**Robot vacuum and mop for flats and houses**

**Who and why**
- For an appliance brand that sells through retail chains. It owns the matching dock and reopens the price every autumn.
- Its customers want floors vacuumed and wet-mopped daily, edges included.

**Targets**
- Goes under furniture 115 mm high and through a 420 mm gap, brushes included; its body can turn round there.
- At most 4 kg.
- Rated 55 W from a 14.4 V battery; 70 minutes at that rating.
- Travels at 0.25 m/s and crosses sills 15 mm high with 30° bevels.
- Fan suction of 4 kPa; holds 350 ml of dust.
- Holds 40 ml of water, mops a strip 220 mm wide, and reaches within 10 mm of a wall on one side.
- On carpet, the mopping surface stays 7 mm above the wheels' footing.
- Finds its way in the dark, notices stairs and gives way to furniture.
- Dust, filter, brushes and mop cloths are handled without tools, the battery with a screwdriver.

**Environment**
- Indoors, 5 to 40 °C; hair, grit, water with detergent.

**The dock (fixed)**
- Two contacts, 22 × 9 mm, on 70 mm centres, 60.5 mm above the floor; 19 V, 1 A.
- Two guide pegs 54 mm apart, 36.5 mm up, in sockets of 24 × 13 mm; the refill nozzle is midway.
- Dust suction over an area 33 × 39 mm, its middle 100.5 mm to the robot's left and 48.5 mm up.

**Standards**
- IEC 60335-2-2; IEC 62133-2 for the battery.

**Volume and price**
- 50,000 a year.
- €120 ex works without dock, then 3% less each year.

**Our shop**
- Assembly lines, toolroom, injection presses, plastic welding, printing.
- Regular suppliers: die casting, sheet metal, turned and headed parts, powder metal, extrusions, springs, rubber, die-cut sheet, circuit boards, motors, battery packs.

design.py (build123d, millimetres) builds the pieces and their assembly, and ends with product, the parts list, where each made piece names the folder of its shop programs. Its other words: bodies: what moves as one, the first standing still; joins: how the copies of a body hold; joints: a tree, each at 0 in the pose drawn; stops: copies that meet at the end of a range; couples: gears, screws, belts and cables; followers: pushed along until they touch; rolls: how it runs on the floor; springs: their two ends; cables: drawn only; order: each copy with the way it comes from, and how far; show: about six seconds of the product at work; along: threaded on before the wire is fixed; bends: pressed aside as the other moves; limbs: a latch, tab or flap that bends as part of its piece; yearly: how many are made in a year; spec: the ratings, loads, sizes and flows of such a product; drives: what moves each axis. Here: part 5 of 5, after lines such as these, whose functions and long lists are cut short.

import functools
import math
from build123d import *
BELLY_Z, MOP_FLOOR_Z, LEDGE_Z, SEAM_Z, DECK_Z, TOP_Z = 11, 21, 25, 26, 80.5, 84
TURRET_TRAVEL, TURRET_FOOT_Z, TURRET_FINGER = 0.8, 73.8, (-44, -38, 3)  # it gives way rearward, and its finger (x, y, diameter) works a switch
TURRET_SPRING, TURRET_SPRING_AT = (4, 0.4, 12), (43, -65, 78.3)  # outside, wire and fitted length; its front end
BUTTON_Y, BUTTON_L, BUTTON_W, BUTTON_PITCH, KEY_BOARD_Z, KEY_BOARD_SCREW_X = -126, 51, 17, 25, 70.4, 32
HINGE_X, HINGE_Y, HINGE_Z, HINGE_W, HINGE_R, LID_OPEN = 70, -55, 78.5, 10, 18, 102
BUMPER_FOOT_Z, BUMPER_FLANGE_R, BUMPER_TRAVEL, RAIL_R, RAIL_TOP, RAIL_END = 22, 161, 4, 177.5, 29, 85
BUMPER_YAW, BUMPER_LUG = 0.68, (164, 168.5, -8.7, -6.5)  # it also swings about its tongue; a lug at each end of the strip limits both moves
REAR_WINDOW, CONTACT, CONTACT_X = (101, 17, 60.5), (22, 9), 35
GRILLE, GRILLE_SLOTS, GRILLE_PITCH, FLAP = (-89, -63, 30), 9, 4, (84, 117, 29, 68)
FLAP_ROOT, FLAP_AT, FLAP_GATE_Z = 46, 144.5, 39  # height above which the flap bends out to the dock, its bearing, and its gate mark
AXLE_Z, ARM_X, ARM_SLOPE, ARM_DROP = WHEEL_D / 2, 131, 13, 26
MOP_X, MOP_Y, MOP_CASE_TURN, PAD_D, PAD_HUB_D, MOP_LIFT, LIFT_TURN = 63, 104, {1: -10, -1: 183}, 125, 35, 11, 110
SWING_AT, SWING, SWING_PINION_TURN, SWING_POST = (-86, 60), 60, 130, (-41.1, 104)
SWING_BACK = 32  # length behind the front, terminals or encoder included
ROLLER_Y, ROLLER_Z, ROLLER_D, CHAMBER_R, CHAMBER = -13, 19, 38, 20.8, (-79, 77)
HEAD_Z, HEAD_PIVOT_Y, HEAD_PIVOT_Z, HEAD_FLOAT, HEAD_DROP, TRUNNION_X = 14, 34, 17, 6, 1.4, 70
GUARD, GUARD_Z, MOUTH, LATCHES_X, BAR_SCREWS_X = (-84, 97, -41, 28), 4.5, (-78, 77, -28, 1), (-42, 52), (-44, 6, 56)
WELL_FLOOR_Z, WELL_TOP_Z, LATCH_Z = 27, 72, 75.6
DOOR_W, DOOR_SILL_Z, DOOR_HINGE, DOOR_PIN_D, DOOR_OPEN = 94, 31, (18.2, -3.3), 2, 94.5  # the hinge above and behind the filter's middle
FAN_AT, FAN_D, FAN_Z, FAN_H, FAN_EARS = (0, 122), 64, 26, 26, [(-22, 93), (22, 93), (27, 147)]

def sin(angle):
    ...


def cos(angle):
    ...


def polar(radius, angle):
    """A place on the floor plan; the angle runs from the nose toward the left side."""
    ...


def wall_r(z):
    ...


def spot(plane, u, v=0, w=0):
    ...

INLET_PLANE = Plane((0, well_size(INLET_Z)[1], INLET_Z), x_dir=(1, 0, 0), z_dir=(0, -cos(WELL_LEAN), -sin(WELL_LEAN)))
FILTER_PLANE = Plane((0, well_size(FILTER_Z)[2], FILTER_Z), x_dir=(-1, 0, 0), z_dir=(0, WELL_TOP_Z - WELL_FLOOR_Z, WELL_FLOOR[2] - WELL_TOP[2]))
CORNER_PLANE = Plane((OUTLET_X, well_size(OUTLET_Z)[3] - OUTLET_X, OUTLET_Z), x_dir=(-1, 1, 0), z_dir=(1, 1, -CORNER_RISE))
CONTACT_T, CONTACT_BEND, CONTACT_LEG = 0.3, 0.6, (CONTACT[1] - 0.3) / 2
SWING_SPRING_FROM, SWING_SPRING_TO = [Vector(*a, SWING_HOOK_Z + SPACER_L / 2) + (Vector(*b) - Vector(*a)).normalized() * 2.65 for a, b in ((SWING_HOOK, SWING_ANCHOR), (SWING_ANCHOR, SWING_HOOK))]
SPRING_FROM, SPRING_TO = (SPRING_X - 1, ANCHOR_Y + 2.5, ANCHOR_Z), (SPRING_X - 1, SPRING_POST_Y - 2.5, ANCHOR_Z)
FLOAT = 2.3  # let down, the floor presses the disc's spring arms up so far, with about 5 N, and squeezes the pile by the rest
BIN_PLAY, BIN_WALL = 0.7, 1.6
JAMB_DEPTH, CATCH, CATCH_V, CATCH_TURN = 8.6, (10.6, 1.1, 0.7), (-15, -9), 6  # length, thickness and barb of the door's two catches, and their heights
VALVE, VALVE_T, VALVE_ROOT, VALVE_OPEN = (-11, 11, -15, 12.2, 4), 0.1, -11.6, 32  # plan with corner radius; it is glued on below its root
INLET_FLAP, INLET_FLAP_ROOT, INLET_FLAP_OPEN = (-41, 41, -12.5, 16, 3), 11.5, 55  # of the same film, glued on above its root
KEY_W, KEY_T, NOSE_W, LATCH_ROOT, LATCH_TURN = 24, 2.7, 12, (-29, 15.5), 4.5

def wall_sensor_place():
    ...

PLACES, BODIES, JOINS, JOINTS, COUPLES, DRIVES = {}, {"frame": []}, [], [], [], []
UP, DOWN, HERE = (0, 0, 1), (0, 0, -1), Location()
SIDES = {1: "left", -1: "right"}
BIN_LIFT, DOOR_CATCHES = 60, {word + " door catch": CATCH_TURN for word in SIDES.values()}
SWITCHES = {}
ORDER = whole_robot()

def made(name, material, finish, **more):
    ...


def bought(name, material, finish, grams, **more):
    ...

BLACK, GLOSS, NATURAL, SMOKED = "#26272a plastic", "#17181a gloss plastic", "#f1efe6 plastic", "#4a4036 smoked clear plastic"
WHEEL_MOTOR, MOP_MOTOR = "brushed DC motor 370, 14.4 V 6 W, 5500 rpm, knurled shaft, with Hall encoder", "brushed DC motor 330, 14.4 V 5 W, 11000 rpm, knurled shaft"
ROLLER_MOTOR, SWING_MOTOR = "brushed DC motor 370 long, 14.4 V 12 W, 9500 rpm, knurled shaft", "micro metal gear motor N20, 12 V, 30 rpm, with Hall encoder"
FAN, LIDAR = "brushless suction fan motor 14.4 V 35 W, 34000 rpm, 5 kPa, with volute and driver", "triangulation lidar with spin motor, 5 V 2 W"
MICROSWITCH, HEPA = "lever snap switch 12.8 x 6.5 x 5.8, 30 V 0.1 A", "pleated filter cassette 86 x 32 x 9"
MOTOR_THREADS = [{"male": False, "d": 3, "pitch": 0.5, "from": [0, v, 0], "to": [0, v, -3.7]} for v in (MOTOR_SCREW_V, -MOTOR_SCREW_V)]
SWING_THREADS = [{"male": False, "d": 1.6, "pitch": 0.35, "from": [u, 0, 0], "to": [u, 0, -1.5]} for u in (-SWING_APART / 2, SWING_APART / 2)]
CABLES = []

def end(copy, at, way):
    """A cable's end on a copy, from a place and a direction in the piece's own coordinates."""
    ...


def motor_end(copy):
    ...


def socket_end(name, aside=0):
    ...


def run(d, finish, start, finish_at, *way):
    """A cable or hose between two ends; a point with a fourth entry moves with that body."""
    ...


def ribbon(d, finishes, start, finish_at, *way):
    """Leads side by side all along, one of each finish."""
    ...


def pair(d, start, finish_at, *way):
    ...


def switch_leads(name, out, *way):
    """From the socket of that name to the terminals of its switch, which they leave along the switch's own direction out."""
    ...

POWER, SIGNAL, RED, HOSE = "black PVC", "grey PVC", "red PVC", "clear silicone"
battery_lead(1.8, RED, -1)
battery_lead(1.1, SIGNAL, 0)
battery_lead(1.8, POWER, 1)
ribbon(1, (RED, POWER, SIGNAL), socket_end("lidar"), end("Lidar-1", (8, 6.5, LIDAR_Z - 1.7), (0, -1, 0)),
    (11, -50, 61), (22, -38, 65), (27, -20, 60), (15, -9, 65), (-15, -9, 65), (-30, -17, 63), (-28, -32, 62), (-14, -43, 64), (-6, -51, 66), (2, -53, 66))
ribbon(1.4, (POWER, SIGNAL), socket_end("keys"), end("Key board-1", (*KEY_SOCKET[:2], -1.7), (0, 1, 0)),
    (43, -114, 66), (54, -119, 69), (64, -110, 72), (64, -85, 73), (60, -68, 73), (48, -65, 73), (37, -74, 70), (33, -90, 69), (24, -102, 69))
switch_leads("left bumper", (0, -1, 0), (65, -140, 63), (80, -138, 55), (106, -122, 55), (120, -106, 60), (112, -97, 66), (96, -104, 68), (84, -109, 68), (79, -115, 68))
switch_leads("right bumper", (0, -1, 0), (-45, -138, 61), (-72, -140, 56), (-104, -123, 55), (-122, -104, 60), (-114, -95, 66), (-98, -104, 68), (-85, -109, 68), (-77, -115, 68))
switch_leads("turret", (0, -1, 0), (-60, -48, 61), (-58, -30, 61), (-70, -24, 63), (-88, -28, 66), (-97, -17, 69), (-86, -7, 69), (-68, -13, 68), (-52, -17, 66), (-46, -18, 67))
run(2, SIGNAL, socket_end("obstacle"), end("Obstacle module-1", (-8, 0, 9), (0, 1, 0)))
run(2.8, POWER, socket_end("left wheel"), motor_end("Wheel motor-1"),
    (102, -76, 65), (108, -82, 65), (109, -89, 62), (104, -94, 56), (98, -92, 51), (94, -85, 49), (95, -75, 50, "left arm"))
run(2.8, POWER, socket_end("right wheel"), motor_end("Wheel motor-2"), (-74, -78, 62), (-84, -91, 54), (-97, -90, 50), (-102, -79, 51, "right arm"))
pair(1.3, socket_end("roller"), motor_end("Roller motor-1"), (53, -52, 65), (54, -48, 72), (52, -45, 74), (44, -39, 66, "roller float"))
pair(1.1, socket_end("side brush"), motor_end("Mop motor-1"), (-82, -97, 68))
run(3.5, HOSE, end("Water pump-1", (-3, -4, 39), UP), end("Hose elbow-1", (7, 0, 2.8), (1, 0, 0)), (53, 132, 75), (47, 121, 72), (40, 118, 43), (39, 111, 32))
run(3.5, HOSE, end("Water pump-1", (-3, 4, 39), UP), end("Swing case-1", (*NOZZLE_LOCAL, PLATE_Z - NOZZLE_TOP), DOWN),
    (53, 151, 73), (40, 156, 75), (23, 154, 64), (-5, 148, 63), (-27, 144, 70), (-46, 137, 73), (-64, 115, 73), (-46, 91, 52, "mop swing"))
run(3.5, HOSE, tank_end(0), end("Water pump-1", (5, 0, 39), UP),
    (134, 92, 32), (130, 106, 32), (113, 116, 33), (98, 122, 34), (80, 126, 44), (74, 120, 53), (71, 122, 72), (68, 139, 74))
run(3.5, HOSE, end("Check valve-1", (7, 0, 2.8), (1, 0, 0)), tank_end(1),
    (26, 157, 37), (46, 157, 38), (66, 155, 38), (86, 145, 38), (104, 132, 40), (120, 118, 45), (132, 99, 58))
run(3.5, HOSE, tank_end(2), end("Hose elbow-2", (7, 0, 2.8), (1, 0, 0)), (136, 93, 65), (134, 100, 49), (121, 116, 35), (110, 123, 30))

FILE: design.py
ribbon(0.8, (RED, POWER, SIGNAL), socket_end("level"), end("Level sensor-1", (0, -5.5, 1.2), (0, -1, 0)), (84, -106, 63), (94, -90, 70), (99, -55, 68), (101, -10, 60), (101, 25, 55), (103, 41, 58), (110, 42, 65), (116, 42, 75))
pair(1.1, socket_end("right mop"), motor_end("Mop motor-3"), (-65, -27, 61), (-99, 14, 53), (-100, 50, 55), (-89, 68, 59), (-86, 90, 70, "mop swing"))
ribbon(1, (RED, POWER, SIGNAL), socket_end("swing"), end("Swing motor-1", (4, 0, -SWING_BACK), DOWN), (-82, -20, 60), (-100, 10, 54), (-100, 37, 60), (-99, 53, 58), (-93, 64, 62), (-93, 74, 71, "mop swing"))
pair(1.1, socket_end("left mop"), motor_end("Mop motor-2"), (46, -36, 73), (56, -16, 70), (74, 3, 51), (101, 29, 41), (101, 58, 50), (106, 79, 61), (114, 77, 66), (126, 79, 73), (133, 87, 74))
run(3, POWER, socket_end("fan"), end("Fan-1", (0, -FAN_D / 2, 5), (-0.7, -0.7, 0)),
    (-57, -31, 58), (-83, -10, 53), (-95, 10, 49), (-100, 38, 49), (-86, 72, 54), (-63, 87, 53), (-43, 86, 44), (-21, 86, 35))
pair(1, socket_end("pump"), end("Water pump-1", (8.5, 0, 16), (1, 0, 0)),
    (50, -24, 71), (73, 0, 49), (97, 20, 43), (99, 54, 45), (106, 69, 47), (117, 78, 48), (128, 87, 48), (129, 101, 48), (120, 112, 48), (108, 121, 44), (94, 134, 42), (81, 143, 40))
run(1.3, RED, socket_end("charge", 1), end("Charging contact-1", (CONTACT_LEG, -6, 0), (0, -1, 0)),
    (37, -45, 65), (42, -39, 70), (54, -23, 69), (65, -10, 59), (77, 3, 52), (92, 18, 40), (94, 32, 43), (105, 65, 49),
    (116, 79, 52), (128, 87, 51), (130, 101, 51), (119, 110, 49), (104, 121, 43), (82, 131, 42), (58, 129, 46), (41, 135, 53), (32, 150, 62))
run(1.3, POWER, socket_end("charge", -1), end("Charging contact-2", (CONTACT_LEG, -6, 0), (0, -1, 0)),
    (-4, -51, 63), (-24, -47, 61), (-43, -37, 59), (-65, -20, 58), (-97, 15, 45), (-86, 68, 54), (-61, 87, 57), (-44, 86, 48), (-32, 98, 49), (-32, 122, 58))
run(1.6, SIGNAL, socket_end("dock"), end("Dock receiver-1", (10, 164, REAR_WINDOW[2]), (0, -1, 0)),
    (30, -42, 62), (43, -26, 71), (79, 3, 44), (97, 15, 46), (102, 40, 48), (105, 65, 52),
    (115, 79, 54), (128, 87, 54), (129, 101, 54), (117, 110, 52), (103, 119, 44), (82, 130, 40), (60, 128, 42), (40, 132, 50), (19, 146, 56))
run(1.6, SIGNAL, socket_end("wall"), end("Wall sensor-1", spot(wall_sensor_place(), 21, 0, 162), wall_sensor_place().x_dir),
    (-62, -105, 63), (-74, -102, 63), (-81, -90, 62), (-98, -76, 57))
run(1.6, SIGNAL, socket_end("right cliff"), end("Cliff sensor-1", (0, 1.5, 9), UP),
    (-54, -105, 64), (-69, -102, 66), (-94, -81, 60), (-128, -75, 55), (-144, -71, 45), (-151, -58, 41))
run(1.6, SIGNAL, socket_end("front right cliff"), end("Cliff sensor-2", (0, 1.5, 9), UP))
run(1.6, SIGNAL, socket_end("front left cliff"), end("Cliff sensor-3", (0, 1.5, 9), UP))
run(1.6, SIGNAL, socket_end("left cliff"), end("Cliff sensor-4", (0, 1.5, 9), UP), (136, -66, 61), (151, -60, 54))
run(1.6, SIGNAL, socket_end("carpet"), end("Carpet sensor-1", (0, 0, 9), UP), (-31, -140, 53))
pair(0.8, socket_end("speaker"), end("Speaker-1", (0, 0, 5), UP), (96, -99, 51))
switch_leads("left drop", (-1, 0, -1), (103, -84, 66), (111, -65, 68), (112, -42, 69), (116, -31, 70))
switch_leads("right drop", (-1, 0, 1), (-92, -91, 67), (-109, -68, 69), (-112, -42, 69), (-116, -31, 70))

WATCHED = {"turret switch": "Turret base-1"} | {word + kind: piece for word in SIDES.values() for kind, piece in ((" bumper switch", "Bumper-1"), (" drop switch", f"{word.title()} wheel plate-1"))}


def reed(name, plan, root, free, wall, depth, swing):
    """The part of a film that lifts off the bin's wall; free says whether it lies above or below its root."""
    x0, x1, y0, y1, _ = plan
    box = [[x0 - 1, root if free > 0 else y0 - 1, -1], [x1 + 1, y1 + 1 if free > 0 else root, 1]]
    return {"name": name, "of": name.capitalize() + "-1", "box": box, "at": list(spot(wall, 0, root, depth)), "axis": list(wall.x_dir), "range": [0, swing]}


def door_catch(side):
    xs, root = sorted(-side * (DOOR_W / 2 + x) for x in (-CATCH[1] - 0.4, 1.5)), -BIN_PLAY - BIN_WALL - 0.1
    box = [[xs[0], CATCH_V[0] - 0.5, root - CATCH[0]], [xs[1], CATCH_V[1] + 0.5, root]]
    at = spot(FILTER_PLANE, -side * (DOOR_W - CATCH[1]) / 2, sum(CATCH_V) / 2, root)
    return {"name": SIDES[side] + " door catch", "of": "Filter door-1", "box": box, "at": list(at), "axis": list(-side * FILTER_PLANE.y_dir), "range": [0, CATCH_TURN]}


product = {
    "name": "Robot vacuum and mop with lidar",
    "yearly": 50000,
    "pieces": {
        **made("Chassis", "ABS", BLACK),
        **made("Battery cover", "ABS", BLACK),
        **made("Top shell", "ABS", BLACK),
        **made("Front panel", "ABS", GLOSS),
        **made("Lid", "ABS", BLACK),
        **made("Hinge arm", "ABS", BLACK),
        **made("Hinge felt", "felt", "black felt"),
        **made("Turret base", "PC-ABS", GLOSS),
        **made("Turret cap", "PC-ABS", BLACK),
        **made("Turret spring", "stainless steel 304", "stainless steel"),
        **made("Keypad", "silicone", "#3a3a3e rubber"),
        **made("Bumper", "ABS", BLACK),
        **made("Bumper strip", "ABS", BLACK),
        **made("Front lens", "PC", GLOSS),
        **made("Bumper spring", "stainless spring steel 301", "stainless steel", flexible=True),
        **made("Rear panel", "ABS", BLACK),
        **made("Rear window", "PC", GLOSS),
        **made("Emptying flap", "TPE", "#2c2e31 rubber"),
        **made("Charging contact", "phosphor bronze", "nickel", flexible=True),
        **made("Counterweight", "mild steel S235", "zinc steel"),
        **made("Pivot clamp", "ABS", BLACK),
        **made("Motor pinion", "PA6", "#d9c58a plastic"),
        **made("First gear", "acetal (POM)", NATURAL),
        **made("Second gear", "PA6", "#cfe3d4 plastic"),
        **made("Wheel gear", "acetal (POM)", NATURAL),
        **made("Left mop gear", "acetal (POM)", NATURAL),
        **made("Right mop gear", "acetal (POM)", NATURAL),
        **made("Left lift cap", "acetal (POM)", NATURAL),
        **made("Right lift cap", "acetal (POM)", NATURAL),
        **made("Brush gear", "acetal (POM)", "#c8242b plastic"),
        **made("Brush clip", "stainless spring steel 301", "stainless steel", flexible=True),
        **made("Motor plate", "PA6-GF30", BLACK),
        **made("Gear case", "PA6-GF30", BLACK),
        **made("Swing case", "PA6-GF30", BLACK),
        **made("Swing sector", "acetal (POM)", NATURAL),
        **made("Swing pinion", "sintered steel", "steel"),
        **made("Swing shoe", "acetal (POM)", BLACK),
        **made("Swing spring", "stainless steel 304", "stainless steel"),
        **made("Drag spring", "stainless spring steel 301", "stainless steel", flexible=True),
        **made("Left wheel plate", "ABS", BLACK),
        **made("Right wheel plate", "ABS", BLACK),
        **made("Left wheel case", "ABS", BLACK),
        **made("Right wheel case", "ABS", BLACK),
        **made("Wheel", "ABS", BLACK),
        **made("Tyre", "rubber NR", "black rubber"),
        **made("Axle", "cold-heading steel C10C", "zinc steel"),
        **made("Left wheel hood", "ABS", BLACK),
        **made("Right wheel hood", "ABS", BLACK),
        **made("Wheel spring", "stainless steel 304", "stainless steel"),
        **made("Caster fork", "PA6", BLACK),
        **made("Caster roller", "PP", BLACK),
        **made("Side brush", "PA6", BLACK),
        **made("Mop disc", "ABS", "#4a4b4f plastic"),
        **made("Mop spindle", "cold-heading steel C10C", "nickel"),
        **made("Roller housing", "ABS", BLACK),
        **made("Roller plate", "acetal (POM)", BLACK),
        **made("Roller case", "acetal (POM)", BLACK),
        **made("Idler gear", "acetal (POM)", NATURAL),
        **made("Roller gear", "PA6", "#cfe3d4 plastic"),
        **made("Roller tube", "aluminium 6063-T6", "aluminium"),
        **made("Roller sleeve", "rubber NBR", "black rubber"),
        **made("Drive plug", "acetal (POM)", BLACK),
        **made("Idle plug", "acetal (POM)", BLACK),
        **made("Bearing cap", "ABS", BLACK),
        **made("Roller guard", "ABS", BLACK),
        **made("Squeegee", "silicone", "#3a3a3e rubber"),
        **made("Squeegee bar", "ABS", BLACK),
        **made("Roller duct", "rubber NBR", "black rubber"),
        **made("Bin well", "ABS", GLOSS),
        **made("Dust bin", "PC", SMOKED),
        **made("Filter door", "PC-ABS", BLACK),
        **made("Bin valve", "PET", BLACK, flexible=True),
        **made("Inlet flap", "PET", "clear", flexible=True),
        **made("Inlet gasket", "foam", "black foam"),
        **made("Filter gasket", "foam", "black foam"),
        **made("Port gasket", "foam", "black foam"),
        **made("Channel gasket", "foam", "black foam"),
        **made("Bin cover", "PC", SMOKED),
        **made("Bin latch", "PC", "#3fa9e0 plastic"),
        **made("Fan duct", "ABS", BLACK),
        **made("Fan gasket", "foam", "black foam"),
        **made("Exhaust duct", "ABS", BLACK),
        **made("Emptying channel", "ABS", BLACK),
        **made("Water tank", "PP", "#dfe5e8 plastic"),
        **made("Tank floor", "PP", "#dfe5e8 plastic"),
        **made("Main board", "FR4", "green"),
        **made("Key board", "FR4", "green"),
        "Wheel motor": bought(WHEEL_MOTOR, "steel", "zinc steel", 44, threads=MOTOR_THREADS),
        "Wheel motor rotor": bought(WHEEL_MOTOR, "steel", "steel", 16),
        "Mop motor": bought(MOP_MOTOR, "steel", "zinc steel", 32, threads=MOTOR_THREADS),
        "Mop motor rotor": bought(MOP_MOTOR, "steel", "steel", 11),
        "Roller motor": bought(ROLLER_MOTOR, "steel", "zinc steel", 50, threads=MOTOR_THREADS),
        "Roller motor rotor": bought(ROLLER_MOTOR, "steel", "steel", 18),
        "Swing motor": bought(SWING_MOTOR, "steel", "zinc steel", 10.5, threads=SWING_THREADS),
        "Swing motor shaft": bought(SWING_MOTOR, "steel", "steel", 1.5),
        "Fan": bought(FAN, "PBT-GF30", BLACK, 135),
        "Fan impeller": bought(FAN, "PBT-GF30", "grey plastic", 30),
        "Lidar": bought(LIDAR, "PC-ABS", BLACK, 85),
        "Lidar head": bought(LIDAR, "PC-ABS", BLACK, 55),
        "Battery": bought("lithium-ion pack 14.4 V 5200 mAh, 4S2P 18650, with protection board and thermistor", "steel", "#2f6fc0 plastic", 400),
        "Obstacle module": bought("obstacle sensor module, camera and two line lasers, 5 V", "PC", GLOSS, 18),
        "Wall sensor": bought("infrared wall sensor module 3.3 V", "PC", "#3a3a3e plastic", 8),
        "Cliff sensor": bought("infrared cliff sensor module 3.3 V", "PC", "#55575b plastic", 2.5),
        "Carpet sensor": bought("ultrasonic carpet sensor 300 kHz, 3.3 V", "aluminium", BLACK, 4),
        "Dock receiver": bought("infrared docking receiver module 3.3 V", "PC", GLOSS, 4),
        "Speaker": bought("voice speaker 28 mm, 8 ohm, 1 W", "steel", "zinc steel", 5.5),
        "Water pump": bought("micro diaphragm water pump with two outlets, 5 V 1 W", "steel", "grey plastic", 22),
        "Hose elbow": bought("barbed elbow for 2 mm hose", "ABS", NATURAL, 0.2),
        "Check valve": bought("duckbill check valve, elbow for 2 mm hose, opens at 0.05 bar", "ABS", NATURAL, 0.3),
        "Level sensor": bought("optical liquid level switch, push-in 8 mm, 3.3 V", "PC", "clear", 1),
        "Pump sleeve": bought("silicone sleeve 16.5 x 20.5 x 10", "silicone", "black rubber", 1.3),
        "Microswitch": bought(MICROSWITCH, "PBT-GF30", BLACK, 0.5),
        "Microswitch lever": bought(MICROSWITCH, "stainless spring steel 301", "stainless steel", 0.1),
        "Filter frame": bought(HEPA, "TPE", "black rubber", 7),
        "Filter pleats": bought(HEPA, "PET", "#e6e4f0 paper", 4),
        "Mop pad": bought("microfibre chenille mop pad 125 mm, loop back", "fabric", "#b4b4b8 fabric", 14),
        "Bristle tuft": bought("nylon bristle tuft 55 mm", "PA6", "black plastic", 0.4, flexible=True),
        "Bristle row": bought("nylon bristle strip 142 mm", "PA6", "#35363a plastic", 1.5),
        "Bush": bought("sintered bronze bush 6 x 10 x 6", "sintered bronze", "bronze", 2),
        "Small bush": bought("sintered bronze bush 3 x 6 x 4", "sintered bronze", "bronze", 0.6),
        "Felt ring": bought("felt washer 5 x 11.5 x 3", "felt", "grey felt", 0.08),
        "Washer": bought("large washer ISO 7093 M3", "steel", "zinc steel", 0.35),
        "Pivot washer": bought("large washer ISO 7093 M3.5", "steel", "zinc steel", 0.53),
        "Spacer": bought("round spacer 2.7 x 4 x 2", "brass", "nickel", 0.1),
        "Magnet": {"bought": "MAGNET 6x3"},
        "Gear pin": {"bought": "ISO2338 2x14"},
        "Roller gear pin": {"bought": "ISO2338 2x12"},
        "Cross pin": bought("slotted spring pin ISO 8752 2 x 10, heavy duty", "spring steel", "blackened steel", 0.15),
        "Hinge pin": bought("knurled pin for plastics 2 x 18", "steel", "steel", 0.4),
        "Pivot pin": bought("knurled pin for plastics 3 x 50", "steel", "steel", 2.8),
        "Caster pin": bought("knurled pin for plastics 3 x 36", "steel", "steel", 2.0),
        "Roller pin": bought("knurled pin for plastics 3 x 14", "steel", "steel", 0.8),
        "Switch screw": {"bought": "TAPPING 1.9x10"},
        "Small screw": {"bought": "TAPPING 2.2x6.5"},
        "Module screw": {"bought": "TAPPING 2.6x8"},
        "Shell screw": {"bought": "TAPPING 2.9x9.5"},
        "Weight screw": {"bought": "TAPPING 2.9x38"},
        "Motor screw": {"bought": "ISO7045 M3x5"},  # both machine screws come with a locking patch on the thread
        "Swing screw": {"bought": "ISO7045 M1.6x4"},
        "Flush screw": {"bought": "WOOD 2.2x10", "finish": "blackened steel"},

        "Short flush screw": {"bought": "WOOD 2.2x8", "finish": "blackened steel"},
        "Cover screw": {"bought": "WOOD 2.8x10", "finish": "blackened steel"},
    },
    "bodies": BODIES,
    "joins": JOINS,
    "joints": JOINTS,
    "couples": COUPLES,
    "drives": DRIVES,
    "stops": [
        *[{"joint": word + " arm", "at": 0, "between": [f"{word.title()} wheel plate-1", f"{word.title()} wheel hood-1"]} for word in SIDES.values()],
        *[{"joint": word + " arm", "at": ARM_DROP, "between": [f"{word.title()} wheel case-1", "Chassis-1"]} for word in SIDES.values()],
        {"joint": "roller float", "at": -HEAD_DROP, "between": ["Roller housing-1", "Chassis-1"]},
        {"joint": "roller float", "at": HEAD_FLOAT, "between": ["Roller housing-1", "Pivot clamp-3"]},
        *[{"joint": "bumper.slide", "at": at, "between": ["Bumper strip-1", "Chassis-1"]} for at in (0, BUMPER_TRAVEL)],
        {"joint": "turret", "at": 0, "between": ["Turret base-1", "Top shell-1"]},
        {"joint": "mop yield", "at": 0, "between": ["Swing sector-1", "Chassis-1"]},
        {"joint": "mop yield", "at": -SWING, "between": ["Swing case-1", "Chassis-1"]},
        {"joint": "filter door", "at": 0, "between": ["Filter door-1", "Dust bin-1"]},
        {"joint": "filter door", "at": DOOR_OPEN, "between": ["Filter door-1", "Bin cover-1"]},
        {"joint": "lid", "at": 0, "between": ["Lid-1", "Top shell-1"]},
        {"joint": "lid", "at": LID_OPEN, "between": ["Hinge arm-1", "Front panel-1"]},
    ],
    "followers": [
        *[{"joint": name, "between": [SWITCHES[name][1], watched], "toward": -1} for name, watched in WATCHED.items()],
    ],
    "limbs": [
        {"name": "bin latch", "of": "Bin latch-1", "box": [[LATCH_ROOT[0] + 0.1, -1, WELL_TOP_Z], [KEY_W / 2 + 1, LATCH_ROOT[1] + 3, 81]], "at": [LATCH_ROOT[0] + 0.1, LATCH_ROOT[1], 75], "axis": list(UP), "range": [0, LATCH_TURN]},
        reed("bin valve", VALVE, VALVE_ROOT, 1, CORNER_PLANE, VALVE_T / 2 - BIN_PLAY, VALVE_OPEN),
        reed("inlet flap", INLET_FLAP, INLET_FLAP_ROOT, -1, INLET_PLANE, -BIN_PLAY - BIN_WALL - VALVE_T / 2, INLET_FLAP_OPEN),
        *[door_catch(side) for side in SIDES],
        {"name": "emptying flap", "of": "Emptying flap-1", "box": [[FLAP[0] - 1, 120, FLAP_ROOT], [FLAP[1] + 1, 160, FLAP[3] + 1]], "at": [*polar(wall_r(FLAP_ROOT) - 1, FLAP_AT), FLAP_ROOT], "axis": [cos(FLAP_AT), sin(FLAP_AT), 0], "range": [0, 45]},
        *[{"name": name, "of": "Keypad-1", "box": [[min(side, side * 26), BUTTON_Y - 9, 76], [max(side, side * 26), BUTTON_Y + 9, 85]], "at": [side, BUTTON_Y, TOP_Z - 1], "axis": [0, side, 0], "range": [0, 2.2]} for side, name in ((-1, "home key"), (1, "power key"))],
    ],
    "bends": [["Bumper spring-1", "Bumper-1"], ["Bumper spring-1", "Bumper strip-1"], ["Roller duct-1", "Roller housing-1"]],
    "springs": [
        *[{"copy": f"Wheel spring-{k + 1}", "from": [word + " arm", [side * SPRING_FROM[0], *SPRING_FROM[1:]]], "to": ["frame", [side * SPRING_TO[0], *SPRING_TO[1:]]]} for k, (side, word) in enumerate(SIDES.items())],
        *[{"copy": f"Turret spring-{k + 1}", "from": ["turret", list(place.position)], "to": ["frame", list((place * Pos(0, 0, TURRET_SPRING[2])).position)]} for k, place in enumerate(PLACES["Turret spring"])],
        {"copy": "Swing spring-1", "from": ["mop swing", list(SWING_SPRING_FROM)], "to": ["frame", list(SWING_SPRING_TO)]},
    ],
    "rolls": {"along": [0, -1, 0], "wheels": [["left wheel", "Tyre-1"], ["right wheel", "Tyre-2"], ["caster roller", "Caster roller-1"]]},
    "cables": CABLES,
    "order": ORDER,
    "show": [
        {"move": {"power key": 2.2}, "seconds": 0.2},
        {"move": {"power key": 0, "lidar": 720, "left mop lift": -LIFT_TURN, "right mop lift": -LIFT_TURN, "left mop float": FLOAT, "right mop float": FLOAT}, "seconds": 1},
        {"move": {"roll": 300, "lidar": 2880, "side brush": -1440, "roller": 2880, "left mop": -1080, "right mop": 1080, "fan": 3600, "inlet flap": INLET_FLAP_OPEN, "mop swing": SWING}, "seconds": 3, "steady": True},
        {"move": {"bumper.slide": BUMPER_TRAVEL / 2, "bumper.turn": -BUMPER_YAW, "turret": TURRET_TRAVEL, "mop swing": 0}, "seconds": 0.5},
        {"move": {"bumper.slide": 0, "bumper.turn": 0, "turret": 0, "inlet flap": 0, "left mop lift": 0, "right mop lift": 0, "left mop float": 0, "right mop float": 0, "lid": LID_OPEN}, "seconds": 0.8},
        {"move": {"bin latch": LATCH_TURN}, "seconds": 0.2},
        {"move": {"bin": BIN_LIFT, **DOOR_CATCHES}, "seconds": 0.7},
        {"move": {"filter door": DOOR_OPEN}, "seconds": 0.5},
    ],
    "spec": {
        "grams": 3600,
        "size": [375, 353, 104],  # over the side brush
        "volts": 14.4,
        "watts": 55,
        "flows": [{"of": "air", "in": [0, ROLLER_Y - 12, GUARD_Z + 2], "out": [-76, 150, 47], "open": {"inlet flap": INLET_FLAP_OPEN}, "bore": 12}],
    },
}
